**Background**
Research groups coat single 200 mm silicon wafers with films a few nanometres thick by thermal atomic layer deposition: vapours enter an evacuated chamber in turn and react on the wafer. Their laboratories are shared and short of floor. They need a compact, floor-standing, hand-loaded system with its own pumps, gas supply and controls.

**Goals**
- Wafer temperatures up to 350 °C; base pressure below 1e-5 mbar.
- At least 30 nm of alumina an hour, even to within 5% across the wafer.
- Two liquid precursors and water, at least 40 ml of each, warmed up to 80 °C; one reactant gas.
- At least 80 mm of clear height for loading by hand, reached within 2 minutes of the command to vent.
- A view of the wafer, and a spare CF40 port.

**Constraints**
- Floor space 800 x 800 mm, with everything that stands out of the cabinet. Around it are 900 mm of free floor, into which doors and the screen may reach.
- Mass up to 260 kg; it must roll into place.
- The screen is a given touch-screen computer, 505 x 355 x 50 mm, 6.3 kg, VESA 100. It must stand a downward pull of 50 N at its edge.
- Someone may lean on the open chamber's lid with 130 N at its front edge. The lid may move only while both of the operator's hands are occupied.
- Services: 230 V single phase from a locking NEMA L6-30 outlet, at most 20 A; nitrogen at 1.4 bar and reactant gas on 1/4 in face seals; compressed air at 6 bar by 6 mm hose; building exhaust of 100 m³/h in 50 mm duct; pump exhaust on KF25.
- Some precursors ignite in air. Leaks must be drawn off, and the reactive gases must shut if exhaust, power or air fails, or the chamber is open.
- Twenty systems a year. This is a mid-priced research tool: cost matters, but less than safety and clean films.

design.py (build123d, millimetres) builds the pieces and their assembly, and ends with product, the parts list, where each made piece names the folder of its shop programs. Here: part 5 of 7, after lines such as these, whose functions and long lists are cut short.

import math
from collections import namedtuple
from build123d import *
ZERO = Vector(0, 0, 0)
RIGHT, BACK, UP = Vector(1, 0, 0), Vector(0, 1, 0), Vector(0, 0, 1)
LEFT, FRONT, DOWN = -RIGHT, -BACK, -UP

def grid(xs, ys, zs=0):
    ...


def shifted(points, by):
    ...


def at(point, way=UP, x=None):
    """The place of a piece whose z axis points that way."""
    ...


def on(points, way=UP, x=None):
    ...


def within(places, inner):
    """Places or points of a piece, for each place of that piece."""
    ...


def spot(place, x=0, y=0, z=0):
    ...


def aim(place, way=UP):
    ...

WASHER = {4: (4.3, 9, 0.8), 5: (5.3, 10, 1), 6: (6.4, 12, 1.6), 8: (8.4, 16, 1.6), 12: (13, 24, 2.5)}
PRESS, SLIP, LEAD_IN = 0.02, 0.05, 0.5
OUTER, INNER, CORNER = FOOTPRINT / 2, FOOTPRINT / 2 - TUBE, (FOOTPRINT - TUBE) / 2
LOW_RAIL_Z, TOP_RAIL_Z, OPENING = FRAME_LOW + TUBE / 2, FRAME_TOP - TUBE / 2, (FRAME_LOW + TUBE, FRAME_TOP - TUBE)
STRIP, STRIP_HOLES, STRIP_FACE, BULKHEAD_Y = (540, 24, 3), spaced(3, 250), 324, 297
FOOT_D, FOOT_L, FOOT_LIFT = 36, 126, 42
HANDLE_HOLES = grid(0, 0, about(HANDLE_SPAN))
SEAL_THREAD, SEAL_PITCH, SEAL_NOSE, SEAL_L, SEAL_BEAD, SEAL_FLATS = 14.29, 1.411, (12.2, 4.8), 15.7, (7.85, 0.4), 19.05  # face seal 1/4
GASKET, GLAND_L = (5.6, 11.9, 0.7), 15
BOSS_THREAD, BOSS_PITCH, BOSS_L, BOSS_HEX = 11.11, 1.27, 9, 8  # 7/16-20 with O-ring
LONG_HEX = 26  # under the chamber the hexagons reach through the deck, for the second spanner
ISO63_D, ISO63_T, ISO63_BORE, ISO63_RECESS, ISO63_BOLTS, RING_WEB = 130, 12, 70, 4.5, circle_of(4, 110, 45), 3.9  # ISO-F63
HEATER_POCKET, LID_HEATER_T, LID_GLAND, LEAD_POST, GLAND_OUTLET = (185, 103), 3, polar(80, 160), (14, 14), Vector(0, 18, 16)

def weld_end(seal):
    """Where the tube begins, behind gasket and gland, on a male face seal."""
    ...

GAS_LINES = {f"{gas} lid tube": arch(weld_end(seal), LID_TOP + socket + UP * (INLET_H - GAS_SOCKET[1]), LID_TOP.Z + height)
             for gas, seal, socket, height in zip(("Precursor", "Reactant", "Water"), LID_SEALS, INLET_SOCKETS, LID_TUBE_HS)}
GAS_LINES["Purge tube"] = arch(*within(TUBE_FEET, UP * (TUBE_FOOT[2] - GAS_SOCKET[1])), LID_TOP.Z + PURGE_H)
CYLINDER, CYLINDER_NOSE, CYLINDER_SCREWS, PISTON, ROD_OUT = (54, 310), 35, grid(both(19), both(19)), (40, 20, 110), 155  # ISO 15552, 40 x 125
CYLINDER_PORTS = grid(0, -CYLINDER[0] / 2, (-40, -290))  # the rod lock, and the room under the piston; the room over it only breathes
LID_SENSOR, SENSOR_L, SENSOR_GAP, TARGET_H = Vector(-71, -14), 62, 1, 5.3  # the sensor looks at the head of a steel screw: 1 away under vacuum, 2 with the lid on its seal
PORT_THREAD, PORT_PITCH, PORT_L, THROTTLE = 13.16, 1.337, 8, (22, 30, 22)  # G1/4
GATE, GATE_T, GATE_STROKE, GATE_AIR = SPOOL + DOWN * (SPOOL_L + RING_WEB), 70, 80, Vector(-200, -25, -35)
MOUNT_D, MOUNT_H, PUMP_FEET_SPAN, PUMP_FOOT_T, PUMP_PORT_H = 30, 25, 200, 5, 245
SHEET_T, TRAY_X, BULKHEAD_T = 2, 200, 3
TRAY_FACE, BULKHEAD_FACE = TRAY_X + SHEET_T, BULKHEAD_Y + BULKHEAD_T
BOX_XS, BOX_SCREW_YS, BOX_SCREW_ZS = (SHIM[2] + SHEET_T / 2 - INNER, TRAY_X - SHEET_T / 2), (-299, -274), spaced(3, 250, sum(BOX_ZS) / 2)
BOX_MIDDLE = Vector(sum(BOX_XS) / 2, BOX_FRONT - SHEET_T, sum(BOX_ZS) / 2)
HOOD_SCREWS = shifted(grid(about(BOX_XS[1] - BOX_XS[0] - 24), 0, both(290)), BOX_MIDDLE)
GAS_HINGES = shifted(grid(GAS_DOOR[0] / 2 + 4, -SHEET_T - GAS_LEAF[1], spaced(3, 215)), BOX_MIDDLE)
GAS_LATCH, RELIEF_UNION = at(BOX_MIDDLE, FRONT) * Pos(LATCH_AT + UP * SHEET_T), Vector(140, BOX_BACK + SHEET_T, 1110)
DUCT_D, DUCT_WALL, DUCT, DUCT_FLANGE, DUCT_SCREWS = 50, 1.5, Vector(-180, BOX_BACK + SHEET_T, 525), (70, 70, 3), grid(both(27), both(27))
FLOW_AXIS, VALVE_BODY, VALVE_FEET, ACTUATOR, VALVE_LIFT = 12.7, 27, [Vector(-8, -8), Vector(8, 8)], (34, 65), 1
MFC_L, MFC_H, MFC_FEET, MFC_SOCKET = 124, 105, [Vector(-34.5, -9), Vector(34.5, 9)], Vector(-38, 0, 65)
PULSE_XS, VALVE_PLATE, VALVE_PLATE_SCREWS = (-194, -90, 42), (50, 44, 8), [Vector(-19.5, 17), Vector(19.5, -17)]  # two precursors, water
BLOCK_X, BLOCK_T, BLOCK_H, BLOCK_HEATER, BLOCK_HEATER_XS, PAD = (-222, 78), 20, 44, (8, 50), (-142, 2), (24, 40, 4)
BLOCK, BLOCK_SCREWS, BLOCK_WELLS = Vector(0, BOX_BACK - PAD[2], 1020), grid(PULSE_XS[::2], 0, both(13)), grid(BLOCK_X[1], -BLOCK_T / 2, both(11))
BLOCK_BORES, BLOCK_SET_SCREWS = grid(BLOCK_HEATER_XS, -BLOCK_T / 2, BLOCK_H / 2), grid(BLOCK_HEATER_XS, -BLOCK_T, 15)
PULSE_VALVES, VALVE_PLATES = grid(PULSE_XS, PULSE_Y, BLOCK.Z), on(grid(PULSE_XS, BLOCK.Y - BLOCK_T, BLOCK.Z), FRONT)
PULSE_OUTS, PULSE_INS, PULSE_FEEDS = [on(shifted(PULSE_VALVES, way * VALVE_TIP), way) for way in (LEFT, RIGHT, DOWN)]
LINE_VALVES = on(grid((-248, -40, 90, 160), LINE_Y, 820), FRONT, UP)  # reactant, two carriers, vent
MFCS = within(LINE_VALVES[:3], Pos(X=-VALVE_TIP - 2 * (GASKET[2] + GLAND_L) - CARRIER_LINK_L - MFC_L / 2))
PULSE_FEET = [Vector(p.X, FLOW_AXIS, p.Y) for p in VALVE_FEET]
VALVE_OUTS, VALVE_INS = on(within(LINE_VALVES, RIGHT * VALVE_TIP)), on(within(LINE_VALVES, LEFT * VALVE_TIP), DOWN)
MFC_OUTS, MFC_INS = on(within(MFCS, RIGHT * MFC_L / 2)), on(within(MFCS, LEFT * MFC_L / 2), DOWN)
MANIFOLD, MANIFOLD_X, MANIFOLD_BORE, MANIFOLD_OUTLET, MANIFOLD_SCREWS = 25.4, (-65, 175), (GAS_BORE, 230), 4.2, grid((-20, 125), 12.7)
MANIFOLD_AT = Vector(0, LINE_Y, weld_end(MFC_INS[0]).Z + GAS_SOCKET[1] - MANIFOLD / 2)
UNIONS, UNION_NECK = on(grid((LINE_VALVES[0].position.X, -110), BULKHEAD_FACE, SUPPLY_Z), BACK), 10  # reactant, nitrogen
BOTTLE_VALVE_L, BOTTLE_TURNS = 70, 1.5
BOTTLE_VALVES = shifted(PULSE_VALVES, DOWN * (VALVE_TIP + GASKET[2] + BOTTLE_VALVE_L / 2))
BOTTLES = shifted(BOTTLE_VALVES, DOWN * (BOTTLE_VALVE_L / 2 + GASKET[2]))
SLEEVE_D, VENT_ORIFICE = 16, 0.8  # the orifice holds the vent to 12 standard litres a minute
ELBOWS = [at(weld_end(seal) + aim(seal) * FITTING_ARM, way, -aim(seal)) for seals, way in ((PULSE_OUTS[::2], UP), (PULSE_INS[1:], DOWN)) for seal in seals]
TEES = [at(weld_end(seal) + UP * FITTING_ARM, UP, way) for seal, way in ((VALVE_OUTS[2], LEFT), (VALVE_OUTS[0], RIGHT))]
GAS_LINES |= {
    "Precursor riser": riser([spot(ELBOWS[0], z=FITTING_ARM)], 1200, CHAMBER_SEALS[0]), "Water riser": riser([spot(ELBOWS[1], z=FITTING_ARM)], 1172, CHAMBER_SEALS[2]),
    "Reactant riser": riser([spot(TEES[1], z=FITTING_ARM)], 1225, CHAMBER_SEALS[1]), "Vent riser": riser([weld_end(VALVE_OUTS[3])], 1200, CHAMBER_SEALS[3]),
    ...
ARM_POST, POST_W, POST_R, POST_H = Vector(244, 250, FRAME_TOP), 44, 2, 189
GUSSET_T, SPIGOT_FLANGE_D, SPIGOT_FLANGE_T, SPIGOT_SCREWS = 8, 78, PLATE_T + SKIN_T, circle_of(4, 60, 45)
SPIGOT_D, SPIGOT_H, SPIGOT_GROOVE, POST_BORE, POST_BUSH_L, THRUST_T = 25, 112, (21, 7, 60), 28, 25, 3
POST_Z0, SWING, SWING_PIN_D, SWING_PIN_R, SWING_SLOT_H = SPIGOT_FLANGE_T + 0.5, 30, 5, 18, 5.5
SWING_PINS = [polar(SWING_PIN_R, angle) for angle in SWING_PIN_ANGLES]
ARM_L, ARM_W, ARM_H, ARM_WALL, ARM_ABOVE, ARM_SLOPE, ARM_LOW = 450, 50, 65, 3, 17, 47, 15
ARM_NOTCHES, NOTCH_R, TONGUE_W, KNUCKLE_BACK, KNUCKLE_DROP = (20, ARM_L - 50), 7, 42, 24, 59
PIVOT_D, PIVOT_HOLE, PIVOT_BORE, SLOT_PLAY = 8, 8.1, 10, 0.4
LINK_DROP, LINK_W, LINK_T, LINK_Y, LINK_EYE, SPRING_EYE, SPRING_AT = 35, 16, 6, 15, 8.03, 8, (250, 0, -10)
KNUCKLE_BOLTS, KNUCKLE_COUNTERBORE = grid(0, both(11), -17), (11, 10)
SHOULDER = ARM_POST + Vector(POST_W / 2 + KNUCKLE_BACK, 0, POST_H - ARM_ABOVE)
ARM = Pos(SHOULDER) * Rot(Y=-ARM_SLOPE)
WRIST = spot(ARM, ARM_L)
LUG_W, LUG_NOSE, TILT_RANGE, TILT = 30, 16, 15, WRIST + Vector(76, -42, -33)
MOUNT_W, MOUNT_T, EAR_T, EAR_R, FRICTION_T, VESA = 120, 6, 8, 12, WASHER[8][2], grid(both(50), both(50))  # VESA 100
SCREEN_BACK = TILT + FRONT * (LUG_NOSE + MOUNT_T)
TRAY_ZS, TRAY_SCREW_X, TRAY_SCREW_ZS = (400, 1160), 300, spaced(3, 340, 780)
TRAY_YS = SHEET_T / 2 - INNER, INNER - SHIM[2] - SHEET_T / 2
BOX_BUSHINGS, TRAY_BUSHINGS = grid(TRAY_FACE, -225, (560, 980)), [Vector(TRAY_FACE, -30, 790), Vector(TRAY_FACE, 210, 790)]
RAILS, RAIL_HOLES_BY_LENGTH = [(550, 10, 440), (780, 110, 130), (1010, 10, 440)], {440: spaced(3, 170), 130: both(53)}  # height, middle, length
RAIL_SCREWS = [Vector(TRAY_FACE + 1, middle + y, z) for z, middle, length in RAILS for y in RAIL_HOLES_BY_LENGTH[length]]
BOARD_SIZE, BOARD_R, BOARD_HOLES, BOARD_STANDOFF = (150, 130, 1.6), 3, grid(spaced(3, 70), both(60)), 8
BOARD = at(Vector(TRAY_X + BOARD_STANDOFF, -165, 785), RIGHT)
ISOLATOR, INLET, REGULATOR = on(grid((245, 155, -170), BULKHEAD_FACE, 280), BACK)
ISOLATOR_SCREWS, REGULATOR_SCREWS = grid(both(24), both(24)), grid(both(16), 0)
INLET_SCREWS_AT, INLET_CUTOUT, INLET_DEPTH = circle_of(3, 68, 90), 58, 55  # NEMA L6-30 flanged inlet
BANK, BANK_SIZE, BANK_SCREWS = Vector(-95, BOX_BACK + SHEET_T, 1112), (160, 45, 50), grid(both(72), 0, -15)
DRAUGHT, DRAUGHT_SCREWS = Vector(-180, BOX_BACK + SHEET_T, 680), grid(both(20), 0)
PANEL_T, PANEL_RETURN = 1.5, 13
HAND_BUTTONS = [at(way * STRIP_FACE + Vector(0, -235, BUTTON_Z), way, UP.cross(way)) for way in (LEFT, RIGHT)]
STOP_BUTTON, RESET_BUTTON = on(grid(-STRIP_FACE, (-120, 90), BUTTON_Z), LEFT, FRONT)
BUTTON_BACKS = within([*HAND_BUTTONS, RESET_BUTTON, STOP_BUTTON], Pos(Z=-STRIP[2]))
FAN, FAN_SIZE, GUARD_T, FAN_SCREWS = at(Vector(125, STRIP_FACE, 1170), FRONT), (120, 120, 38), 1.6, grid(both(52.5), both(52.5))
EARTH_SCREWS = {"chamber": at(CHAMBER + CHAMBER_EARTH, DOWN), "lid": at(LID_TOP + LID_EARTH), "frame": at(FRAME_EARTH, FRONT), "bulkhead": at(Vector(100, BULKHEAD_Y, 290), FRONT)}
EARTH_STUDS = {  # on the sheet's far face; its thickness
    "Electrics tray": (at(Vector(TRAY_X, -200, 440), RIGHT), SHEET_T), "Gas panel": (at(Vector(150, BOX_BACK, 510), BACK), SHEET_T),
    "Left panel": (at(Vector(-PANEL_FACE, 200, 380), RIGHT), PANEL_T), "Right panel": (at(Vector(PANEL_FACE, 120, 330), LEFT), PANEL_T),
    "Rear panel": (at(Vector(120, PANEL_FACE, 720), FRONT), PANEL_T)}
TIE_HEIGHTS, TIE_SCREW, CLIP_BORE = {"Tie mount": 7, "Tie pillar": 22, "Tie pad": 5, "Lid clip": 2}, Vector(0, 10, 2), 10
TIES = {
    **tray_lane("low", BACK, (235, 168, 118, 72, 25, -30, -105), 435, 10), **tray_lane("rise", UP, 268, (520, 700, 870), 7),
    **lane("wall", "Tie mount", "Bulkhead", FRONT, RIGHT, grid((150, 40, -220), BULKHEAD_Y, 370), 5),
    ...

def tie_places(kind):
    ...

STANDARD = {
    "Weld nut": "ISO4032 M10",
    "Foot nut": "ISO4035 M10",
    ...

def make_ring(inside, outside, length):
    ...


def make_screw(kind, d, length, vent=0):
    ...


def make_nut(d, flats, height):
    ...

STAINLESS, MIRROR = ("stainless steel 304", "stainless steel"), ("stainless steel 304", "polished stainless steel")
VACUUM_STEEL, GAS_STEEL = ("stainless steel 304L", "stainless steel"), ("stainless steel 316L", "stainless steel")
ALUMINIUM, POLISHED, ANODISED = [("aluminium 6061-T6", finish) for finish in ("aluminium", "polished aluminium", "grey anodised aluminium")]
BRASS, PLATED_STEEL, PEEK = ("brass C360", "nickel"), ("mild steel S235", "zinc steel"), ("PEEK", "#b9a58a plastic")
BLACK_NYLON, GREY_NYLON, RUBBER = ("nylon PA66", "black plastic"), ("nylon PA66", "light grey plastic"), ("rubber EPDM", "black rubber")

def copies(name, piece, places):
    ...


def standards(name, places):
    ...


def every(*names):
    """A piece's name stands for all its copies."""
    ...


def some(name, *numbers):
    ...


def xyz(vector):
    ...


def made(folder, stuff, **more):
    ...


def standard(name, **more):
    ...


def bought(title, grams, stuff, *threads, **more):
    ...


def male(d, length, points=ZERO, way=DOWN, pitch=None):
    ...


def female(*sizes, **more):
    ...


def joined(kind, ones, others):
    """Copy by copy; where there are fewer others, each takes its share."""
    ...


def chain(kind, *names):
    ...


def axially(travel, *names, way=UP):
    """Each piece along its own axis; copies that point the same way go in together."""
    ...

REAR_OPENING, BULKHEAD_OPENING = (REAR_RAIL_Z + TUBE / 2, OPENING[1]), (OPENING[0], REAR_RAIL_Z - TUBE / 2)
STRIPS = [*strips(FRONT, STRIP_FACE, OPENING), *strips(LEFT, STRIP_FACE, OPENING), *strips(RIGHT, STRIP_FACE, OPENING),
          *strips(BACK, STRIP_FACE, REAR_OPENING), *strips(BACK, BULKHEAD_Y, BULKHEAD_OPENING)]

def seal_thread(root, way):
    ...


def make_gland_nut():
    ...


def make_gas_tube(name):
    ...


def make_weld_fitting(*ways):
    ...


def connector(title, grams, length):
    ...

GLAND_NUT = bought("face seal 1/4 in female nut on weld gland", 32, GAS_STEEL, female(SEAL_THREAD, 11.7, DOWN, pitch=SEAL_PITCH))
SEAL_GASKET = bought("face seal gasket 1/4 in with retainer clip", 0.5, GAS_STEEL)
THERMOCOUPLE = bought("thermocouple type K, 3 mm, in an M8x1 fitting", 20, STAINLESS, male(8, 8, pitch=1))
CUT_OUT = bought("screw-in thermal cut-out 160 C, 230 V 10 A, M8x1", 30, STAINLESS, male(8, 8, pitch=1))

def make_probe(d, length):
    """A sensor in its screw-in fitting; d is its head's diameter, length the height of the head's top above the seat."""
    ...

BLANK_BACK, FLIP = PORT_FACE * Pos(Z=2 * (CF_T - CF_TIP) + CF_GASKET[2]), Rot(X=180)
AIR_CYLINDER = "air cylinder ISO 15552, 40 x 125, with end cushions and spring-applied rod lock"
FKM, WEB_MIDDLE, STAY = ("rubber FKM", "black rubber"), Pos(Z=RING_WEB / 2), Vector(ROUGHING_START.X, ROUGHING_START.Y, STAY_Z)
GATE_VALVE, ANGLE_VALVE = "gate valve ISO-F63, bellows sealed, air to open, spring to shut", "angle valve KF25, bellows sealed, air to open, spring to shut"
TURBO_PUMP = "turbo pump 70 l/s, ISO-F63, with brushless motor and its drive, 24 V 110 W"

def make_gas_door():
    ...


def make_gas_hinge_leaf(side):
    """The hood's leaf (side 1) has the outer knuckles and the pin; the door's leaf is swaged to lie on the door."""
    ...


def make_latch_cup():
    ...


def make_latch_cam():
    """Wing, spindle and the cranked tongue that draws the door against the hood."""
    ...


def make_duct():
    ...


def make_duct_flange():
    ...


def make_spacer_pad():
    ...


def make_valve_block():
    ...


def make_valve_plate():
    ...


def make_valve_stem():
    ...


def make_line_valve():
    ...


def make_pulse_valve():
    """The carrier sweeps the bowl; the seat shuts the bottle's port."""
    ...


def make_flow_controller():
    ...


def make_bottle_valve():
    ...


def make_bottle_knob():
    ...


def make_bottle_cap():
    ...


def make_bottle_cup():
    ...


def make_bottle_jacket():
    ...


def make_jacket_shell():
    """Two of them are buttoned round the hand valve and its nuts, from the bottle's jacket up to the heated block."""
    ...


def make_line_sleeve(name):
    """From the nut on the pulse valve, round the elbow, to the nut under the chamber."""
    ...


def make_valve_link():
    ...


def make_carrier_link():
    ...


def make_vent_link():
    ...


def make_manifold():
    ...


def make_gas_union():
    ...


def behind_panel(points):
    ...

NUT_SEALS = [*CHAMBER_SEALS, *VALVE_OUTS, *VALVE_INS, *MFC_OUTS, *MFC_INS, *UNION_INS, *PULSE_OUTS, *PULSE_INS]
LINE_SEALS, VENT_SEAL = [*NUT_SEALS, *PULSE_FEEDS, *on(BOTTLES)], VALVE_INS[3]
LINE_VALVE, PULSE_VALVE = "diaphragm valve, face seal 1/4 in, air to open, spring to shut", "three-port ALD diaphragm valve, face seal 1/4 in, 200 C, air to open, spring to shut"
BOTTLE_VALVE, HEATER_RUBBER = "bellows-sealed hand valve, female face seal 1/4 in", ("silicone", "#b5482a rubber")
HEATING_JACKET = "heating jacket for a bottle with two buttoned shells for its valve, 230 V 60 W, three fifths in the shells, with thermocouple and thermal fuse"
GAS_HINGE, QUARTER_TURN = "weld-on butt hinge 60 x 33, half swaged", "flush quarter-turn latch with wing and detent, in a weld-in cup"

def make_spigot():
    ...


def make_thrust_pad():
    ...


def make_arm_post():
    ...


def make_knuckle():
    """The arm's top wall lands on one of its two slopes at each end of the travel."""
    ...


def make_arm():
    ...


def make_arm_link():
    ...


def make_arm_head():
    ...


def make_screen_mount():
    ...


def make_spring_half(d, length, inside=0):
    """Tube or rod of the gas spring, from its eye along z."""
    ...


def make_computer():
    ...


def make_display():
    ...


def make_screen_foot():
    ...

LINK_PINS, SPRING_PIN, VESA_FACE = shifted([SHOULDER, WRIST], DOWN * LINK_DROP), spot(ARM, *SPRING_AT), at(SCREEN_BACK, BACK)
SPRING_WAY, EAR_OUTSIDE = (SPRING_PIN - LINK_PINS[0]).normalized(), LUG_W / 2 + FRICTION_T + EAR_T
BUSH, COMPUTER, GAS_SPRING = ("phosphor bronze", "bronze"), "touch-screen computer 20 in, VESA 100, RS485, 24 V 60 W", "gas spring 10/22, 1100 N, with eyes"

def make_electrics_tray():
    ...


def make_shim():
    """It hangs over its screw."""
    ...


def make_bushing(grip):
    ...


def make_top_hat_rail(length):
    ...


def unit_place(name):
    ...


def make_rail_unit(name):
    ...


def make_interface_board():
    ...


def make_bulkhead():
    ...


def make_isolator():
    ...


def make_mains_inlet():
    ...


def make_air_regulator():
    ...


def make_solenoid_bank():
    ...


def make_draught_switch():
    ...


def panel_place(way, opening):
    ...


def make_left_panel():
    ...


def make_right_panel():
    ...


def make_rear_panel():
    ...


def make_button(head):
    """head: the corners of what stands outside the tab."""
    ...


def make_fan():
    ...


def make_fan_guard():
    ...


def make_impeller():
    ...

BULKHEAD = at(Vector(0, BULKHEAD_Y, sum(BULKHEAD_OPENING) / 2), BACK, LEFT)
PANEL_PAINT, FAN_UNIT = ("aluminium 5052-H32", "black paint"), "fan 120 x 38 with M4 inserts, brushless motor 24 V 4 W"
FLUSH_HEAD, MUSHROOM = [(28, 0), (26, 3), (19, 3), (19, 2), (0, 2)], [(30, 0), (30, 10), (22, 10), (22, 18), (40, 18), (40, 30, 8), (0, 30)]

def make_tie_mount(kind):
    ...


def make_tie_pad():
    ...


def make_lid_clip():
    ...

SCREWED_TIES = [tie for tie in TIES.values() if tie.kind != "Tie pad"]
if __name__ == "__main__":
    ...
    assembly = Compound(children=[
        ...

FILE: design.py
        *standards("Sheet screw", [*on(grid(TRAY_X - SHEET_T, BOX_SCREW_YS[1], BOX_SCREW_ZS), LEFT), *on(HOOD_SCREWS, FRONT), *behind_panel(shifted(MANIFOLD_SCREWS, MANIFOLD_AT))]),  # Sheet screw
        *copies("Gas door", make_gas_door(), at(BOX_MIDDLE, FRONT)),  # Gas door
        *copies("Hood leaf", make_gas_hinge_leaf(1), GAS_HINGES),  # Hood leaf
        *copies("Gas door leaf", make_gas_hinge_leaf(-1), GAS_HINGES),  # Gas door leaf
        *copies("Latch cup", make_latch_cup(), GAS_LATCH),  # Latch cup
        *copies("Latch cam", make_latch_cam(), GAS_LATCH),  # Latch cam
        *copies("Duct", make_duct(), at(DUCT, BACK)),  # Duct
        *copies("Duct flange", make_duct_flange(), at(DUCT, BACK)),  # Duct flange
        *standards("Duct screw", within(at(DUCT, BACK), on(shifted(DUCT_SCREWS, UP * DUCT_FLANGE[2])))),  # Duct screw
        *copies("Spacer pad", make_spacer_pad(), on([BLOCK + RIGHT * p.X for p in BLOCK_SCREWS[::2]], BACK)),  # Spacer pad
        *copies("Valve block", make_valve_block(), BLOCK),  # Valve block
        *standards("Block screw", behind_panel(shifted(BLOCK_SCREWS, BLOCK))),  # Block screw
        *copies("Block heater", make_ring(0, BLOCK_HEATER[0] - SLIP, BLOCK_HEATER[1]), on(shifted(BLOCK_BORES, BLOCK + UP * (BLOCK_HEATER[1] - BLOCK_H)), DOWN)),  # Block heater
        *standards("Block set screw", on(shifted(BLOCK_SET_SCREWS, BLOCK + BACK * SLIP / 2), FRONT)),  # Block set screw
        *copies("Block thermocouple", make_probe(6, 42), at(BLOCK + BLOCK_WELLS[0], RIGHT)),  # Block thermocouple
        *copies("Block thermostat", make_probe(14, 42), at(BLOCK + BLOCK_WELLS[1], RIGHT)),  # Block thermostat
        *copies("Pulse valve", make_pulse_valve(), PULSE_VALVES),  # Pulse valve
        *copies("Pulse stem", make_valve_stem(), PULSE_VALVES),  # Pulse stem
        *copies("Valve plate", make_valve_plate(), VALVE_PLATES),  # Valve plate
        *standards("Pulse screw", within(VALVE_PLATES, on(VALVE_FEET, DOWN))),  # Pulse screw
        *standards("Valve plate screw", within(VALVE_PLATES, on(shifted(VALVE_PLATE_SCREWS, UP * VALVE_PLATE[2])))),  # Valve plate screw
        *copies("Line valve", make_line_valve(), LINE_VALVES),  # Line valve
        *copies("Line stem", make_valve_stem(), LINE_VALVES),  # Line stem
        *copies("Flow controller", make_flow_controller(), MFCS),  # Flow controller
        *standards("Valve screw", behind_panel(within(LINE_VALVES, VALVE_FEET) + within(MFCS, MFC_FEET))),  # Valve screw
        *copies("Line gasket", make_ring(*GASKET), [seal for seal in LINE_SEALS if seal is not VENT_SEAL]),  # Line gasket
        *copies("Orifice gasket", make_ring(VENT_ORIFICE, *GASKET[1:]), VENT_SEAL),  # Orifice gasket
        *copies("Weld elbow", make_weld_fitting(UP, RIGHT), ELBOWS),  # Weld elbow
        *copies("Weld tee", make_weld_fitting(UP, DOWN, RIGHT), TEES),  # Weld tee
        *copies("Line nut", make_gland_nut(), within(NUT_SEALS, Pos(Z=GASKET[2]))),  # Line nut
        *copies("Precursor riser", make_gas_tube("Precursor riser"), GAS_LINES["Precursor riser"][0]),  # Precursor riser
        *copies("Reactant riser", make_gas_tube("Reactant riser"), GAS_LINES["Reactant riser"][0]),  # Reactant riser
        *copies("Water riser", make_gas_tube("Water riser"), GAS_LINES["Water riser"][0]),  # Water riser
        *copies("Vent riser", make_gas_tube("Vent riser"), GAS_LINES["Vent riser"][0]),  # Vent riser
        *copies("Carrier tube", make_gas_tube("Carrier tube"), GAS_LINES["Carrier tube"][0]),  # Carrier tube
        *copies("Water carrier", make_gas_tube("Water carrier"), GAS_LINES["Water carrier"][0]),  # Water carrier
        *copies("Sweep tube", make_gas_tube("Sweep tube"), GAS_LINES["Sweep tube"][0]),  # Sweep tube
        *copies("Reactant supply", make_gas_tube("Reactant supply"), GAS_LINES["Reactant supply"][0]),  # Reactant supply
        *copies("Nitrogen supply", make_gas_tube("Nitrogen supply"), GAS_LINES["Nitrogen supply"][0]),  # Nitrogen supply
        *copies("Valve link", make_valve_link(), at(weld_end(PULSE_INS[0]), RIGHT)),  # Valve link
        *copies("Carrier link", make_carrier_link(), [weld_end(seal) for seal in MFC_OUTS]),  # Carrier link
        *copies("Vent link", make_vent_link(), at(weld_end(VALVE_INS[3]), DOWN)),  # Vent link
        *copies("Manifold", make_manifold(), MANIFOLD_AT),  # Manifold
        *copies("Bottle valve", make_bottle_valve(), BOTTLE_VALVES),  # Bottle valve
        *copies("Bottle knob", make_bottle_knob(), BOTTLE_VALVES),  # Bottle knob
        *copies("Bottle cap", make_bottle_cap(), BOTTLES),  # Bottle cap
        *copies("Bottle cup", make_bottle_cup(), BOTTLES),  # Bottle cup
        *copies("Bottle jacket", make_bottle_jacket(), BOTTLES),  # Bottle jacket
        *copies("Jacket shell", make_jacket_shell(), within(on(BOTTLE_VALVES), [Rot(), Rot(Y=180)])),  # Jacket shell
        *copies("Precursor sleeve", make_line_sleeve("Precursor riser"), ZERO),  # Precursor sleeve
        *copies("Water sleeve", make_line_sleeve("Water riser"), ZERO),  # Water sleeve
        *copies("Gas union", make_gas_union(), UNIONS),  # Gas union
        *copies("Union nut", make_nut(SEAL_THREAD, SEAL_FLATS, 5), within(UNIONS, Pos(Z=-BULKHEAD_T) * FLIP)),  # Union nut
        *copies("Spigot", make_spigot(), ARM_POST),  # Spigot
        *standards("Spigot screw", shifted(SPIGOT_SCREWS, ARM_POST + UP * SPIGOT_FLANGE_T)),  # Spigot screw
        *standards("Swing pin", shifted(SWING_PINS, ARM_POST)),  # Swing pin
        *copies("Thrust pad", make_thrust_pad(), ARM_POST + UP * SPIGOT_H),  # Thrust pad
        *copies("Post bush", make_ring(SPIGOT_D, POST_BORE, POST_BUSH_L), [ARM_POST + UP * z for z in (POST_Z0 + 1, SPIGOT_H - POST_BUSH_L)]),  # Post bush
        *copies("Arm post", make_arm_post(), ARM_POST),  # Arm post
        *copies("Friction screw", make_screw("ISO4026", 6, 12), at(ARM_POST + Vector(0, SPIGOT_GROOVE[0] / 2 + 12, SPIGOT_GROOVE[2]), BACK)),  # Friction screw
        *copies("Knuckle", make_knuckle(), SHOULDER),  # Knuckle
        *standards("Knuckle bolt", on(shifted(KNUCKLE_BOLTS, SHOULDER + LEFT * (KNUCKLE_BACK + POST_W - KNUCKLE_COUNTERBORE[1])), LEFT)),  # Knuckle bolt
        *copies("Arm", make_arm(), ARM),  # Arm
        *copies("Arm link", make_arm_link(), at(LINK_PINS[0] + BACK * (LINK_Y - LINK_T / 2), BACK, aim(ARM, RIGHT))),  # Arm link
        *copies("Arm head", make_arm_head(), WRIST),  # Arm head
        *copies("Pivot bush", make_ring(LINK_EYE, PIVOT_BORE, TONGUE_W), on(shifted([SHOULDER, WRIST], FRONT * TONGUE_W / 2), BACK)),  # Pivot bush
        *copies("Pivot washer", make_ring(8.2, 20, 1), [at(pivot + way * TONGUE_W / 2, way) for pivot in (SHOULDER, WRIST) for way in (FRONT, BACK)]),  # Pivot washer
        *standards("Pivot bolt", [*on(shifted([SHOULDER, WRIST], FRONT * ARM_W / 2), FRONT), at(TILT + RIGHT * EAR_OUTSIDE, RIGHT)]),  # Pivot bolt
        *standards("Pivot nut", [*on(shifted([SHOULDER, WRIST], BACK * ARM_W / 2), BACK), at(TILT + LEFT * EAR_OUTSIDE, LEFT)]),  # Pivot nut
        *standards("Link pin", on(shifted(LINK_PINS, BACK * TONGUE_W / 2), FRONT)),  # Link pin
        *standards("Spring pin", at(SPRING_PIN + BACK * ARM_W / 2, FRONT)),  # Spring pin
        *copies("Strut tube", make_spring_half(22, 190, 10.1), at(SPRING_PIN, -SPRING_WAY, BACK)),  # Strut tube
        *copies("Strut rod", make_spring_half(10, 160), at(LINK_PINS[0], SPRING_WAY, BACK)),  # Strut rod
        *copies("Screen mount", make_screen_mount(), VESA_FACE),  # Screen mount
        *copies("Tilt bush", make_ring(LINK_EYE, PIVOT_BORE, LUG_W), at(TILT + LEFT * LUG_W / 2, RIGHT)),  # Tilt bush
        *standards("Tilt washer", [at(TILT + way * LUG_W / 2, way) for way in (LEFT, RIGHT)]),  # Tilt washer
        *copies("Computer", make_computer(), SCREEN_BACK),  # Computer
        *copies("Display", make_display(), SCREEN_BACK),  # Display
        *copies("Screen foot", make_screen_foot(), SCREEN_BACK),  # Screen foot
        *standards("VESA screw", within(VESA_FACE, on(shifted(VESA, UP * MOUNT_T)))),  # VESA screw
        *copies("Electrics tray", make_electrics_tray(), ZERO),  # Electrics tray
        *standards("Tray screw", [at(Vector(TRAY_SCREW_X, y, z) + way * SHEET_T / 2, way) for y, way in zip(TRAY_YS, (BACK, FRONT)) for z in TRAY_SCREW_ZS]),  # Tray screw
        *copies("Shim", make_shim(), on(grid(TRAY_SCREW_X, INNER, TRAY_SCREW_ZS), FRONT) + on(grid(-INNER, BOX_SCREW_YS[0], BOX_SCREW_ZS), RIGHT)),  # Shim
        *copies("Box grommet", make_bushing(2 * SHEET_T), on(BOX_BUSHINGS, RIGHT)),  # Box grommet
        *copies("Tray grommet", make_bushing(SHEET_T), on(TRAY_BUSHINGS, RIGHT)),  # Tray grommet
        *copies("Long rail", make_top_hat_rail(RAILS[0][2]), on([Vector(TRAY_FACE, y, z) for z, y, _ in RAILS[::2]], RIGHT)),  # Long rail
        *copies("Short rail", make_top_hat_rail(RAILS[1][2]), at(Vector(TRAY_FACE, RAILS[1][1], RAILS[1][0]), RIGHT)),  # Short rail
        *standards("Rail screw", on(RAIL_SCREWS, RIGHT)),  # Rail screw
        *copies("Earth terminals", make_rail_unit("Earth terminals"), unit_place("Earth terminals")),  # Earth terminals
        *copies("Main breaker", make_rail_unit("Main breaker"), unit_place("Main breaker")),  # Main breaker
        *copies("Control breaker", make_rail_unit("Control breaker"), unit_place("Control breaker")),  # Control breaker
        *copies("Pump breaker", make_rail_unit("Pump breaker"), unit_place("Pump breaker")),  # Pump breaker
        *copies("Contactor", make_rail_unit("Contactor"), unit_place("Contactor")),  # Contactor
        *copies("Pump relay", make_rail_unit("Pump relay"), unit_place("Pump relay")),  # Pump relay
        *copies("Power supply", make_rail_unit("Power supply"), unit_place("Power supply")),  # Power supply
        *copies("Safety relay", make_rail_unit("Safety relay"), unit_place("Safety relay")),  # Safety relay
        *copies("Fuse module", make_rail_unit("Fuse module"), unit_place("Fuse module")),  # Fuse module
        *copies("Gas heat controller", make_rail_unit("Gas heat controller"), unit_place("Gas heat controller")),  # Gas heat controller
        *copies("Chamber heat controller", make_rail_unit("Chamber heat controller"), unit_place("Chamber heat controller")),  # Chamber heat controller
        *copies("Limit controller", make_rail_unit("Limit controller"), unit_place("Limit controller")),  # Limit controller
        *copies("Heater terminals", make_rail_unit("Heater terminals"), unit_place("Heater terminals")),  # Heater terminals
        *standards("Board standoff", within(BOARD, on(shifted(BOARD_HOLES, DOWN * BOARD_STANDOFF)))),  # Board standoff
        *copies("Interface board", make_interface_board(), BOARD),  # Interface board
        *standards("Board screw", within(BOARD, on(shifted(BOARD_HOLES, UP * BOARD_SIZE[2])))),  # Board screw
        *copies("Bulkhead", make_bulkhead(), BULKHEAD),  # Bulkhead
        *standards("Bulkhead screw", within(STRIPS[8:], on(grid(STRIP_HOLES, 0, STRIP[2] + BULKHEAD_T)))),  # Bulkhead screw
        *copies("Isolator", make_isolator(), ISOLATOR),  # Isolator
        *copies("Mains inlet", make_mains_inlet(), INLET),  # Mains inlet
        *copies("Air regulator", make_air_regulator(), REGULATOR),  # Air regulator
        *standards("Service screw", [*within(ISOLATOR, on(shifted(ISOLATOR_SCREWS, UP * 4))), *within(INLET, on(shifted(INLET_SCREWS_AT, UP * 4))), *within(REGULATOR, on(REGULATOR_SCREWS))]),  # Service screw
        *copies("Solenoid bank", make_solenoid_bank(), BANK),  # Solenoid bank
        *copies("Draught switch", make_draught_switch(), DRAUGHT),  # Draught switch
        *standards("Bank screw", on(shifted(shifted(BANK_SCREWS, BANK) + shifted(DRAUGHT_SCREWS, DRAUGHT), FRONT * SHEET_T), FRONT)),  # Bank screw
        *copies("Left panel", make_left_panel(), panel_place(LEFT, OPENING)),  # Left panel
        *copies("Right panel", make_right_panel(), panel_place(RIGHT, OPENING)),  # Right panel
        *copies("Rear panel", make_rear_panel(), panel_place(BACK, REAR_OPENING)),  # Rear panel
        *standards("Panel screw", within(STRIPS[2:8], on(grid(STRIP_HOLES, 0, STRIP[2] + PANEL_T)))),  # Panel screw
        *copies("Hand button", make_button(FLUSH_HEAD), HAND_BUTTONS),  # Hand button
        *copies("Reset button", make_button(FLUSH_HEAD), RESET_BUTTON),  # Reset button
        *copies("Stop button", make_button(MUSHROOM), STOP_BUTTON),  # Stop button
        *copies("Button nut", make_nut(22, 26, 4), within(BUTTON_BACKS, FLIP)),  # Button nut
        *copies("Fan", make_fan(), FAN),  # Fan
        *copies("Impeller", make_impeller(), FAN),  # Impeller
        *copies("Fan guard", make_fan_guard(), FAN * Pos(Z=FAN_SIZE[2])),  # Fan guard
        *standards("Fan screw", within(FAN, on(shifted(FAN_SCREWS, DOWN * PANEL_T), DOWN) + on(shifted(FAN_SCREWS, UP * (FAN_SIZE[2] + GUARD_T))))),  # Fan screw
        *standards("Earth washer", [*EARTH_SCREWS.values(), *[place * Pos(Z=t) for place, t in EARTH_STUDS.values()]]),  # Earth washer
        *standards("Earth screw", within(list(EARTH_SCREWS.values()), Pos(Z=WASHER[5][2]))),  # Earth screw
        *standards("Earth stud", [place for place, _ in EARTH_STUDS.values()]),  # Earth stud
        *standards("Earth nut", [place * Pos(Z=t + WASHER[5][2]) for place, t in EARTH_STUDS.values()]),  # Earth nut
        *copies("Tie mount", make_tie_mount("Tie mount"), tie_places("Tie mount")),  # Tie mount
        *copies("Tie pillar", make_tie_mount("Tie pillar"), tie_places("Tie pillar")),  # Tie pillar
        *copies("Tie pad", make_tie_pad(), tie_places("Tie pad")),  # Tie pad
        *copies("Lid clip", make_lid_clip(), tie_places("Lid clip")),  # Lid clip
        *standards("Tie screw", [tie.place * Pos(TIE_SCREW) for tie in SCREWED_TIES]),  # Tie screw
    ])

    pieces = {
        **{name: standard(name) for name in STANDARD},
        "Hinge post": made("hinge_post", STAINLESS),
        "Latch post": made("latch_post", STAINLESS),
        "Tray post": made("tray_post", STAINLESS),
        "Plain post": made("plain_post", STAINLESS),
        "Post cap": made("post_cap", STAINLESS),
        "Top rail": made("top_rail", STAINLESS),
        "Cable rail": made("cable_rail", STAINLESS),
        "Foot rail": made("foot_rail", STAINLESS),
        "Shelf rail": made("shelf_rail", STAINLESS),
        "Pump rail": made("pump_rail", STAINLESS),
        "Cross rail": made("cross_rail", STAINLESS),
        "Panel strip": made("panel_strip", STAINLESS),
        "Button tab": made("button_tab", STAINLESS),
        "Caster pad": made("caster_pad", STAINLESS),
        "Lift pad": made("lift_pad", STAINLESS),
        "Gusset": made("gusset", STAINLESS),
        "Levelling foot": bought("levelling foot M10 x 118, disc 36", 110, STAINLESS, male(10, FOOT_L - 14, UP * FOOT_L)),
        "Caster plate": bought("swivel caster 80 with side brake, 100 kg", 180, PLATED_STEEL),
        "Caster fork": bought("swivel caster 80 with side brake, 100 kg", 270, PLATED_STEEL),
        "Caster wheel": bought("swivel caster 80 with side brake, 100 kg", 170, BLACK_NYLON),
        "Shelf": made("shelf", ("aluminium 5052-H32", "aluminium")),
        "Load plate": made("load_plate", ("aluminium 5083", "aluminium")),
        "Deck skin": made("deck_skin", MIRROR),
        "Rail liner": made("rail_liner", ("acetal (POM)", "black plastic")),
        "Slot trim": bought("grommet strip for an edge of 7, 0.36 m", 10, RUBBER),
        "Door": made("door", ("acrylic", "black plastic")),
        "Post leaf": bought("die-cast hinge 62 x 62, 180 degrees", 70, ("zinc ZA-8", "black paint")),
        "Door leaf": bought("die-cast hinge 62 x 62, 180 degrees", 60, ("zinc ZA-8", "black paint")),
        "Hinge plate": made("hinge_plate", STAINLESS),
        "Hinge screw": standard("Hinge screw", finish="blackened steel"),
        "Door screw": standard("Door screw", finish="blackened steel"),
        "Door handle": bought("bow handle, 132 centres, M6 inserts", 55, BLACK_NYLON, female(6, 12, HANDLE_HOLES, FRONT)),
        "Strike plate": made("strike_plate", ("stainless steel 430", "stainless steel")),
        "Catch": bought("magnetic catch, 15 N", 25, BLACK_NYLON),
        "Door sensor": bought("reed interlock switch, flat, with its own bias magnet, dry contact that closes within 4 mm of steel, 24 V 200 mA", 30, ("PBT", "yellow plastic")),
        "Chamber": made("chamber", POLISHED),
        "Chamber insulator": made("chamber_insulator", PEEK),
        "Chamber washer": bought("heavy washer DIN 7349 M8, A2", 9, STAINLESS),
        "Chamber guard": made("chamber_guard", STAINLESS),
        "Seal keeper": made("seal_keeper", GAS_STEEL),
        "Wall heater": bought("cartridge heater 10 x 80, 230 V 150 W", 35, GAS_STEEL),
        "Wall thermocouple": THERMOCOUPLE,
        "Wall thermostat": CUT_OUT,
        "Chamber connector": connector("face seal 1/4 in long male connector, 7/16-20 O-seal", 74, LONG_HEX),
        "Lid connector": connector("face seal 1/4 in male connector, 7/16-20 O-seal", 32, BOSS_HEX),
        "Port plug": bought("hexagon plug 7/16-20 O-seal", 27, GAS_STEEL, male(BOSS_THREAD, BOSS_L, pitch=BOSS_PITCH)),
        "Test nipple": bought("barbed nipple M5", 5, GAS_STEEL, male(5, 6)),
        "Window": bought("polished quartz window 32 x 5", 9, ("quartz glass", "clear")),
        "Window cushion": made("window_cushion", ("PTFE", "white plastic")),
        "Window retainer": made("window_retainer", ALUMINIUM),
        "Port flange": made("port_flange", GAS_STEEL),
        "Copper gasket": bought("CF40 copper gasket", 13, ("copper OFHC", "copper")),
        "Port blank": made("port_blank", GAS_STEEL),

        "Distributor standoff": made("distributor_standoff", GAS_STEEL),
        "Distributor": made("distributor", GAS_STEEL),
        "Distributor screw": bought("vented socket cap screw M5x50, A4", 9, GAS_STEEL, male(5, 50)),
        "Platen stem": made("platen_stem", ALUMINIUM),
        "Platen base": made("platen_base", ALUMINIUM),
        "Platen core": made("platen_core", ALUMINIUM),
        "Platen top": made("platen_top", ALUMINIUM),
        "Platen element": bought("aluminium-sheathed heating element 6 mm for brazing in, cold ends unsealed with bare pins, 230 V 1200 W", 75, ("aluminium 3003", "aluminium")),
        "Element terminal": bought("steatite terminal bush with crimp sleeve and PTFE lead, cemented on", 3, ("steatite", "white plastic")),
        "Stem seal": standard("Stem seal", material="rubber FFKM"),
        "Probe clamp": made("probe_clamp", STAINLESS),
        "Platen probe": bought("spring-loaded thermocouple type K, 3 mm, M6 fitting", 18, GAS_STEEL, male(6, 5)),
        "Limit probe": bought("spring-loaded thermocouple type K, 3 mm, M6 fitting, for the over-temperature cut-out", 18, GAS_STEEL, male(6, 5)),
        "Wafer": bought("silicon wafer 200 mm", 53, ("silicon", "#4a4f63 paint"), prop=True),
        "Lid": made("lid", POLISHED),
        "Showerhead": made("showerhead", ALUMINIUM),
        "Showerhead screw": bought("vented socket cap screw M5x16, A4", 4, GAS_STEEL, male(5, 16)),
        "Lid heater": bought("mica ring heater 184 x 104 with leads, 230 V 400 W", 240, GAS_STEEL, male(10, 8, LID_GLAND + UP * LEAD_POST[1], UP, 1)),
        "Heater gland": bought("elbow cable gland M10x1", 20, BRASS, female(10, 10, way=UP, pitch=1)),
        "Heater cover": made("heater_cover", ALUMINIUM),
        "Cover screw": bought("socket cap screw M8x20 with captive washer, ISO 10644, A2", 15, STAINLESS, male(8, 16, DOWN * 2.4)),
        "Lid thermocouple": THERMOCOUPLE,
        "Lid thermostat": CUT_OUT,
        "Inlet block": made("inlet_block", GAS_STEEL),
        "Lid gasket": SEAL_GASKET,
        "Lid nut": GLAND_NUT,
        "Precursor lid tube": made("precursor_lid_tube", GAS_STEEL),
        "Reactant lid tube": made("reactant_lid_tube", GAS_STEEL),
        "Water lid tube": made("water_lid_tube", GAS_STEEL),
        "Purge tube": made("purge_tube", GAS_STEEL),
        "Tube foot": made("tube_foot", GAS_STEEL),
        "Lid pad": made("lid_pad", PEEK),
        "Lid yoke": made("lid_yoke", ANODISED),
        "Lid washer": bought("conical washer DIN 6796 M8, A2", 3, STAINLESS),
        "Yoke bush": bought("PTFE-lined bush 10 x 12 x 15", 4, ("phosphor bronze", "bronze")),
        "Yoke pivot": bought("shoulder screw ISO 7379 10 x 16, M8, class 12.9", 25, ("steel 42CrMo4", "blackened steel"), male(8, 13)),
        "Lift bracket": made("lift_bracket", ANODISED),
        "Carriage": made("carriage", ANODISED),
        "Ball bushing": bought("linear ball bushing LM20UU, 20 x 32 x 42", 90, ("bearing steel 100Cr6", "steel")),
        "Lantern ring": made("lantern_ring", ALUMINIUM),
        "Circlip": bought("internal circlip DIN 472 32 x 1.2", 2, ("spring steel", "blackened steel"), flexible=True),
        "Grease nipple": bought("grease nipple DIN 71412 A M6", 3, PLATED_STEEL, male(6, 5.5)),
        "Sensor target": standard("Sensor target", finish="zinc steel"),
        "Lid sensor": bought("inductive interlock sensor M12x1, flush, 4 mm, 24 V 200 mA", 35, BRASS, male(12, SENSOR_L - 1, UP, UP, 1)),
        "Sensor nut": bought("lock nut M12x1, 17 across flats", 4, BRASS, female(12, 4, way=UP, pitch=1)),
        "Guide rod": made("guide_rod", ("hardened shaft steel", "steel")),
        "Lift head": made("lift_head", ANODISED),
        "Lift foot": made("lift_foot", ANODISED),
        "Lift back": made("lift_back", ANODISED),
        "Lift cylinder": bought(AIR_CYLINDER, 1650, ALUMINIUM, female(6, 16, CYLINDER_SCREWS), female(PORT_THREAD, PORT_L + 3, CYLINDER_PORTS[1], BACK, PORT_PITCH)),
        "Speed controller": bought("dual speed controller G1/4, push-in 4, meter-in and meter-out, with locking needles", 45, BRASS, male(PORT_THREAD, PORT_L, ZERO, BACK, PORT_PITCH)),
        "Lift piston": bought(AIR_CYLINDER, 520, ("steel C45", "chrome"), male(12, 24, UP * (ROD_OUT + 26), pitch=1.25)),
        "Spool tube": made("spool_tube", VACUUM_STEEL),
        "Spool flange": made("spool_flange", VACUUM_STEEL),
        "KF16 stub": made("kf16_stub", VACUUM_STEEL),
        "KF25 stub": made("kf25_stub", VACUUM_STEEL),
        "ISO ring": bought("centring ring ISO63 with FKM O-ring", 30, STAINLESS),
        "ISO seal": bought("centring ring ISO63 with FKM O-ring", 10, FKM),
        "KF16 ring": bought("centring ring KF16 with FKM O-ring", 4, STAINLESS),
        "KF16 seal": bought("centring ring KF16 with FKM O-ring", 3, FKM),
        "KF16 clamp": bought("hinged clamp KF16 with wing nut", 20, ALUMINIUM),
        "KF16 clamp jaw": bought("hinged clamp KF16 with wing nut", 15, ALUMINIUM),
        "KF25 ring": bought("centring ring KF25 with FKM O-ring", 7, STAINLESS),
        "KF25 seal": bought("centring ring KF25 with FKM O-ring", 4, FKM),
        "KF25 clamp": bought("hinged clamp KF25 with wing nut", 25, ALUMINIUM),
        "KF25 clamp jaw": bought("hinged clamp KF25 with wing nut", 20, ALUMINIUM),
        "Process gauge": bought("capacitance gauge 10 mbar, KF16, 24 V 1 W, 0-10 V, with a set-point relay that closes under 8 mbar", 400, STAINLESS),
        "Vacuum gauge": bought("wide-range gauge with atmosphere switch, KF16, 24 V 2 W", 300, STAINLESS),
        "Relief valve": bought("relief valve KF16, opens at 10 mbar, outlet for a hose of 8", 100, STAINLESS),
        "Relief union": bought("bulkhead fitting M12x1 for a hose of 8", 18, STAINLESS, male(12, 9, pitch=1)),
        "Relief nut": bought("lock nut M12x1, 17 across flats, A2", 4, STAINLESS, female(12, 4, way=UP, pitch=1)),
        "Gate valve": bought(GATE_VALVE, 3300, ALUMINIUM, female(8, 16, ISO63_BOLTS), female(8, 16, shifted(ISO63_BOLTS, DOWN * GATE_T), UP)),
        "Gate": bought(GATE_VALVE, 400, STAINLESS),
        "Turbo pump": bought(TURBO_PUMP, 2900, ALUMINIUM),
        "Turbo rotor": bought(TURBO_PUMP, 300, ALUMINIUM),
        "Angle valve": bought(ANGLE_VALVE, 520, ALUMINIUM),
        "Poppet": bought(ANGLE_VALVE, 90, STAINLESS),
        "Foreline trap": bought("foreline trap KF25, stainless gauze and charcoal cartridge", 1100, STAINLESS),
        "Bellows": bought("bellows KF25 x 100", 80, STAINLESS, flexible=True),
        "Foreline tee": bought("tee KF25", 190, STAINLESS),
        "Roughing pipe": made("roughing_pipe", VACUUM_STEEL),
        "Backing pipe": made("backing_pipe", VACUUM_STEEL),
        "Foreline stay": made("foreline_stay", ANODISED),
        "Stay cap": made("stay_cap", ANODISED),
        "Vane pump": bought("two-stage vane pump 10 m3/h, PFPE filled, KF25, 230 V 450 W with thermal cut-out", 26000, ("cast iron", "dark grey paint")),
        "Rubber mount": bought("rubber mount 30 x 25, M6 stud and insert", 40, RUBBER, male(6, 12), female(6, 9, UP * MOUNT_H)),
        "Drip tray": made("drip_tray", ("PP", "white plastic")),
        "Mist filter": bought("oil mist filter KF25, angled", 450, ALUMINIUM),
        "Exhaust hose": bought("corrugated stainless line KF25 x 330", 130, STAINLESS, flexible=True),
        "Exhaust nipple": made("exhaust_nipple", VACUUM_STEEL),
        "Gas panel": made("gas_panel", STAINLESS),
        "Gas hood": made("gas_hood", STAINLESS),
        "Gas door": made("gas_door", STAINLESS),
        "Hood leaf": bought(GAS_HINGE, 22, STAINLESS),
        "Gas door leaf": bought(GAS_HINGE, 16, STAINLESS),
        "Latch cup": bought(QUARTER_TURN, 60, STAINLESS),
        "Latch cam": bought(QUARTER_TURN, 30, STAINLESS),
        "Duct": made("duct", STAINLESS),
        "Duct flange": made("duct_flange", STAINLESS),
        "Spacer pad": made("spacer_pad", STAINLESS),
        "Valve block": made("valve_block", ALUMINIUM),
        "Valve plate": made("valve_plate", ALUMINIUM),
        "Block heater": bought("cartridge heater 8 x 50, 230 V 80 W", 12, GAS_STEEL),
        "Block thermocouple": THERMOCOUPLE,
        "Block thermostat": {**CUT_OUT, "bought": "screw-in thermal cut-out 180 C, 230 V 10 A, M8x1"},
        "Pulse valve": bought(PULSE_VALVE, 305, GAS_STEEL, *[seal_thread(way * VALVE_BODY / 2, way) for way in (LEFT, RIGHT, DOWN)], female(4, 7, PULSE_FEET, FRONT)),
        "Pulse stem": bought(PULSE_VALVE, 30, GAS_STEEL),
        "Line valve": bought(LINE_VALVE, 260, GAS_STEEL, *[seal_thread(way * VALVE_BODY / 2, way) for way in (LEFT, RIGHT)], female(4, 7, shifted(VALVE_FEET, DOWN * FLOW_AXIS), UP)),
        "Line stem": bought(LINE_VALVE, 30, GAS_STEEL),
        "Flow controller": bought("mass flow controller 200 sccm, face seal 1/4 in, 24 V 4 W", 520, GAS_STEEL, *[seal_thread(way * (MFC_L / 2 - SEAL_L), way) for way in (LEFT, RIGHT)], female(4, 7, shifted(MFC_FEET, DOWN * FLOW_AXIS), UP)),
        "Line gasket": SEAL_GASKET,
        "Orifice gasket": bought("face seal restrictor gasket 1/4 in with retainer clip, orifice 0.8", 0.6, GAS_STEEL),
        "Weld elbow": bought("miniature butt-weld elbow 1/4 in, electropolished", 5, GAS_STEEL),
        "Weld tee": bought("miniature butt-weld tee 1/4 in, electropolished", 6, GAS_STEEL),
        "Line nut": GLAND_NUT,
        "Precursor riser": made("precursor_riser", GAS_STEEL),
        "Reactant riser": made("reactant_riser", GAS_STEEL),
        "Water riser": made("water_riser", GAS_STEEL),
        "Vent riser": made("vent_riser", GAS_STEEL),
        "Carrier tube": made("carrier_tube", GAS_STEEL),
        "Water carrier": made("water_carrier", GAS_STEEL),
        "Sweep tube": made("sweep_tube", GAS_STEEL),
        "Reactant supply": made("reactant_supply", GAS_STEEL),
        "Nitrogen supply": made("nitrogen_supply", GAS_STEEL),
        "Valve link": made("valve_link", GAS_STEEL),
        "Carrier link": made("carrier_link", GAS_STEEL),
        "Vent link": made("vent_link", GAS_STEEL),
        "Manifold": made("manifold", GAS_STEEL),
        "Bottle valve": bought(BOTTLE_VALVE, 200, GAS_STEEL, *[female(SEAL_THREAD, 11.7, way * (BOTTLE_VALVE_L / 2 + 1), way, pitch=SEAL_PITCH) for way in (UP, DOWN)], female(8, 20, FRONT * 12, FRONT, pitch=1)),
        "Bottle knob": bought(BOTTLE_VALVE, 30, ("aluminium 6061-T6", "green paint"), male(8, 24, FRONT * 10, FRONT, 1)),
        "Bottle cap": made("bottle_cap", GAS_STEEL),
        "Bottle cup": made("bottle_cup", GAS_STEEL),
        "Bottle jacket": bought(HEATING_JACKET, 120, HEATER_RUBBER),
        "Jacket shell": bought(HEATING_JACKET, 40, HEATER_RUBBER),
        "Precursor sleeve": bought("heating tape 230 V 40 W with thermocouple and thermal fuse, 0.35 m", 70, HEATER_RUBBER),
        "Water sleeve": bought("heating tape 230 V 40 W with thermal fuse, 0.5 m", 95, HEATER_RUBBER),
        "Gas union": bought("face seal 1/4 in bulkhead union", 60, GAS_STEEL, male(SEAL_THREAD, UNION_NECK + SEAL_L - SEAL_NOSE[1], pitch=SEAL_PITCH)),
        "Union nut": bought("lock nut 9/16-18", 6, STAINLESS, female(SEAL_THREAD, 5, way=UP, pitch=SEAL_PITCH)),
        "Spigot": made("spigot", STAINLESS),
        "Thrust pad": made("thrust_pad", ("acetal (POM)", "white plastic")),
        "Post bush": bought("PTFE-lined bush 25 x 28 x 25", 24, BUSH),
        "Arm post": made("arm_post", ANODISED),
        "Friction screw": bought("set screw M6x12 with nylon tip", 2, STAINLESS, male(6, 12)),
        "Knuckle": made("knuckle", ANODISED),
        "Arm": made("arm", ANODISED),
        "Arm link": made("arm_link", ("structural steel S355", "zinc steel")),
        "Arm head": made("arm_head", ANODISED),
        "Pivot bush": bought("PTFE-lined bush 8 x 10 x 42", 9, BUSH),
        "Pivot washer": bought("nylon friction washer 8 x 20 x 1", 0.3, GREY_NYLON),
        "Strut tube": bought(GAS_SPRING, 190, ("steel C45", "black paint")),
        "Strut rod": bought(GAS_SPRING, 90, ("steel C45", "chrome")),
        "Screen mount": made("screen_mount", ANODISED),
        "Tilt bush": bought("PTFE-lined bush 8 x 10 x 30", 7, BUSH),
        "Computer": bought(COMPUTER, 5200, ("ABS", "black plastic"), female(4, 8, within(at(ZERO, BACK), VESA), FRONT)),
        "Display": bought(COMPUTER, 900, ("glass", "#cdd6f5 paint")),
        "Screen foot": bought(COMPUTER, 240, ("acrylic", "clear")),
        "Electrics tray": made("electrics_tray", ("galvanised steel DX51D", "zinc steel")),
        "Shim": bought("laminated slotted shim 14 x 24 x 3, peeled to fit", 6, STAINLESS),
        "Box grommet": bought("grommet 26 for a hole of 32, grip 4", 4, RUBBER),
        "Tray grommet": bought("grommet 26 for a hole of 32, grip 2", 3, RUBBER),
        "Long rail": bought("top-hat rail 35 x 7.5 x 440", 140, PLATED_STEEL),
        "Short rail": bought("top-hat rail 35 x 7.5 x 130", 42, PLATED_STEEL),
        "Earth terminals": bought("earth terminal strip, 11 ways, 4 mm2", 150, ("nylon PA66", "green plastic")),
        "Main breaker": bought("two-pole circuit breaker with 30 mA residual-current trip, 230 V B20 A", 220, GREY_NYLON),
        "Control breaker": bought("two-pole circuit breaker 230 V C4 A", 200, GREY_NYLON),
        "Pump breaker": bought("two-pole circuit breaker 230 V D6 A", 200, GREY_NYLON),
        "Contactor": bought("contactor 230 V 25 A with mirror contact, coil 24 V", 350, GREY_NYLON),
        "Pump relay": bought("two-pole motor relay 230 V 16 A, coil 24 V 1 W", 110, GREY_NYLON),
        "Power supply": bought("rail power supply 230 V to 24 V 12 A", 900, ALUMINIUM),
        "Safety relay": bought("two-channel emergency stop relay with monitored reset and two safety outputs of 8 A, 24 V", 250, ("nylon PA66", "yellow plastic")),
        "Fuse module": bought("24 V distributor with four fuses (2, 4, 4 and 6.3 A) and through terminals", 150, GREY_NYLON),
        "Gas heat controller": bought("five-zone temperature controller, type K, fused solid-state outputs 230 V 2 A, RS485, 24 V", 600, GREY_NYLON),
        "Chamber heat controller": bought("three-zone temperature controller, four type K inputs, fused solid-state outputs 230 V 6.3 A, RS485, 24 V", 900, GREY_NYLON),
        "Limit controller": bought("safety temperature limiter EN 14597, type K, latching cut-out at 430 C, 24 V", 180, GREY_NYLON),
        "Heater terminals": bought("terminal strip with bridges, 23 ways, 4 mm2", 220, GREY_NYLON),
        "Interface board": made("interface_board", ("FR4", "green plastic")),
        "Bulkhead": made("bulkhead", STAINLESS),
        "Isolator": bought("lockable two-pole main switch 230 V 25 A", 150, ("nylon PA66", "red plastic")),
        "Mains inlet": bought("locking mains inlet NEMA L6-30, 250 V 30 A", 150, BLACK_NYLON),
        "Air regulator": bought("filter regulator 5.5 bar, panel mounted, push-in 6", 260, ALUMINIUM, female(4, 8, shifted(REGULATOR_SCREWS, DOWN * BULKHEAD_T))),
        "Solenoid bank": bought("solenoid valve bank: eleven 3/2 valves and one closed-centre 5/3, thirteen coils 24 V 1 W", 900, ALUMINIUM, female(4, 8, BANK_SCREWS, BACK)),
        "Draught switch": bought("differential pressure switch 30 Pa, 24 V 1 A", 90, BLACK_NYLON, female(4, 8, DRAUGHT_SCREWS, BACK)),
        "Left panel": made("left_panel", PANEL_PAINT),
        "Right panel": made("right_panel", PANEL_PAINT),
        "Rear panel": made("rear_panel", PANEL_PAINT),
        "Panel screw": standard("Panel screw", finish="blackened steel"),
        "Hand button": bought("flush push button 22, two make contacts, 24 V 1 A", 35, STAINLESS, male(22, 14, pitch=1)),
        "Reset button": bought("flush push button 22, one make contact, 24 V 1 A", 35, ("nylon PA66", "blue plastic"), male(22, 14, pitch=1)),
        "Stop button": bought("emergency stop button 22, latching, two break contacts, 24 V 1 A", 50, ("nylon PA66", "red plastic"), male(22, 14, pitch=1)),
        "Button nut": bought("lock nut M22x1", 5, BRASS, female(22, 4, way=UP, pitch=1)),
        "Fan": bought(FAN_UNIT, 170, BLACK_NYLON, female(4, 10, FAN_SCREWS, UP), female(4, 10, shifted(FAN_SCREWS, UP * FAN_SIZE[2]))),
        "Impeller": bought(FAN_UNIT, 90, BLACK_NYLON),
        "Fan guard": bought("wire finger guard 120", 45, PLATED_STEEL),
        "Tie mount": bought("cable tie mount for an M4 screw, heat-stabilised", 0.8, BLACK_NYLON),
        "Tie pillar": bought("stand-off cable tie mount, 22 high, heat-stabilised", 2, BLACK_NYLON),
        "Tie pad": bought("self-adhesive cable tie mount 19 x 19", 0.9, BLACK_NYLON),
        "Lid clip": bought("P-clip 10, stainless, silicone lined", 4, STAINLESS),
    }
    bodies, joins, joints, stops, drives = {"frame": ["Hinge post-1"]}, [], [], [], []
    holders = {name: f"{kind}-{k}" for kind in TIE_HEIGHTS for k, name in enumerate([name for name, tie in TIES.items() if tie.kind == kind], 1)}
    holds = {name: {"by" if tie.kind == "Lid clip" else "tie": holders[name], "at": xyz(spot(tie.place, z=TIE_HEIGHTS[tie.kind] + tie.bundle / 2)), "along": xyz(aim(tie.place, RIGHT))}
             for name, tie in TIES.items()}

    def holders_on(*hosts):
        return [holders[name] for name, tie in TIES.items() if tie.host in hosts]

    def tied(*hosts):
        """The steps that put the holds on these pieces."""
        return axially(12, holders_on(*hosts), [copy for copy, tie in zip(every("Tie screw"), SCREWED_TIES) if tie.host in hosts])

    # ---------------------------------------------------------------- frame, deck and door
    joins += [
        *chain("weld", "Latch post", "Top rail-1", "Hinge post", "Top rail-3", "Tray post", "Cable rail", "Plain post", "Top rail-2", "Latch post"),
        *chain("weld", "Latch post", "Foot rail-1", "Hinge post", "Shelf rail-2", "Tray post", "Foot rail-2", "Plain post", "Shelf rail-1", "Latch post"),
        *chain("weld", "Shelf rail-1", "Pump rail-1", "Shelf rail-2", "Pump rail-2", "Shelf rail-1"),
        *chain("weld", "Top rail-2", "Cross rail-1", "Top rail-3", "Cross rail-2", "Top rail-2"), *chain("weld", "Plain post", "Cross rail-3", "Tray post"),
        *[weld for end in ("Post cap", "Caster pad") for weld in joined("weld", end, ["Latch post", "Plain post", "Hinge post", "Tray post"])],
        *chain("weld", "Caster pad-1", "Foot rail-1", "Caster pad-3", "Shelf rail-2", "Caster pad-4", "Foot rail-2", "Caster pad-2", "Shelf rail-1", "Caster pad-1"),
        *joined("weld", "Panel strip", ["Foot rail-1", "Top rail-1", "Shelf rail-1", "Top rail-2", "Shelf rail-2", "Top rail-3", "Cross rail-3", "Cable rail", "Foot rail-2", "Cross rail-3"]),
        *joined("weld", "Button tab", some("Panel strip", 4, 6, 4, 4)),
        *joined("weld", ["Cable rail", "Top rail-3", "Cross rail-2"], "Gusset"), *joined("weld", "Lift pad", "Cross rail-2"), *joined("weld", "Weld nut", "Foot rail"),
        *joined("glue", "Deck skin", "Load plate"), *joined("press", "Rail liner", "Cable rail"), *joined("snap", "Slot trim", "Load plate"), *joined("glue", "Strike plate", "Door")]
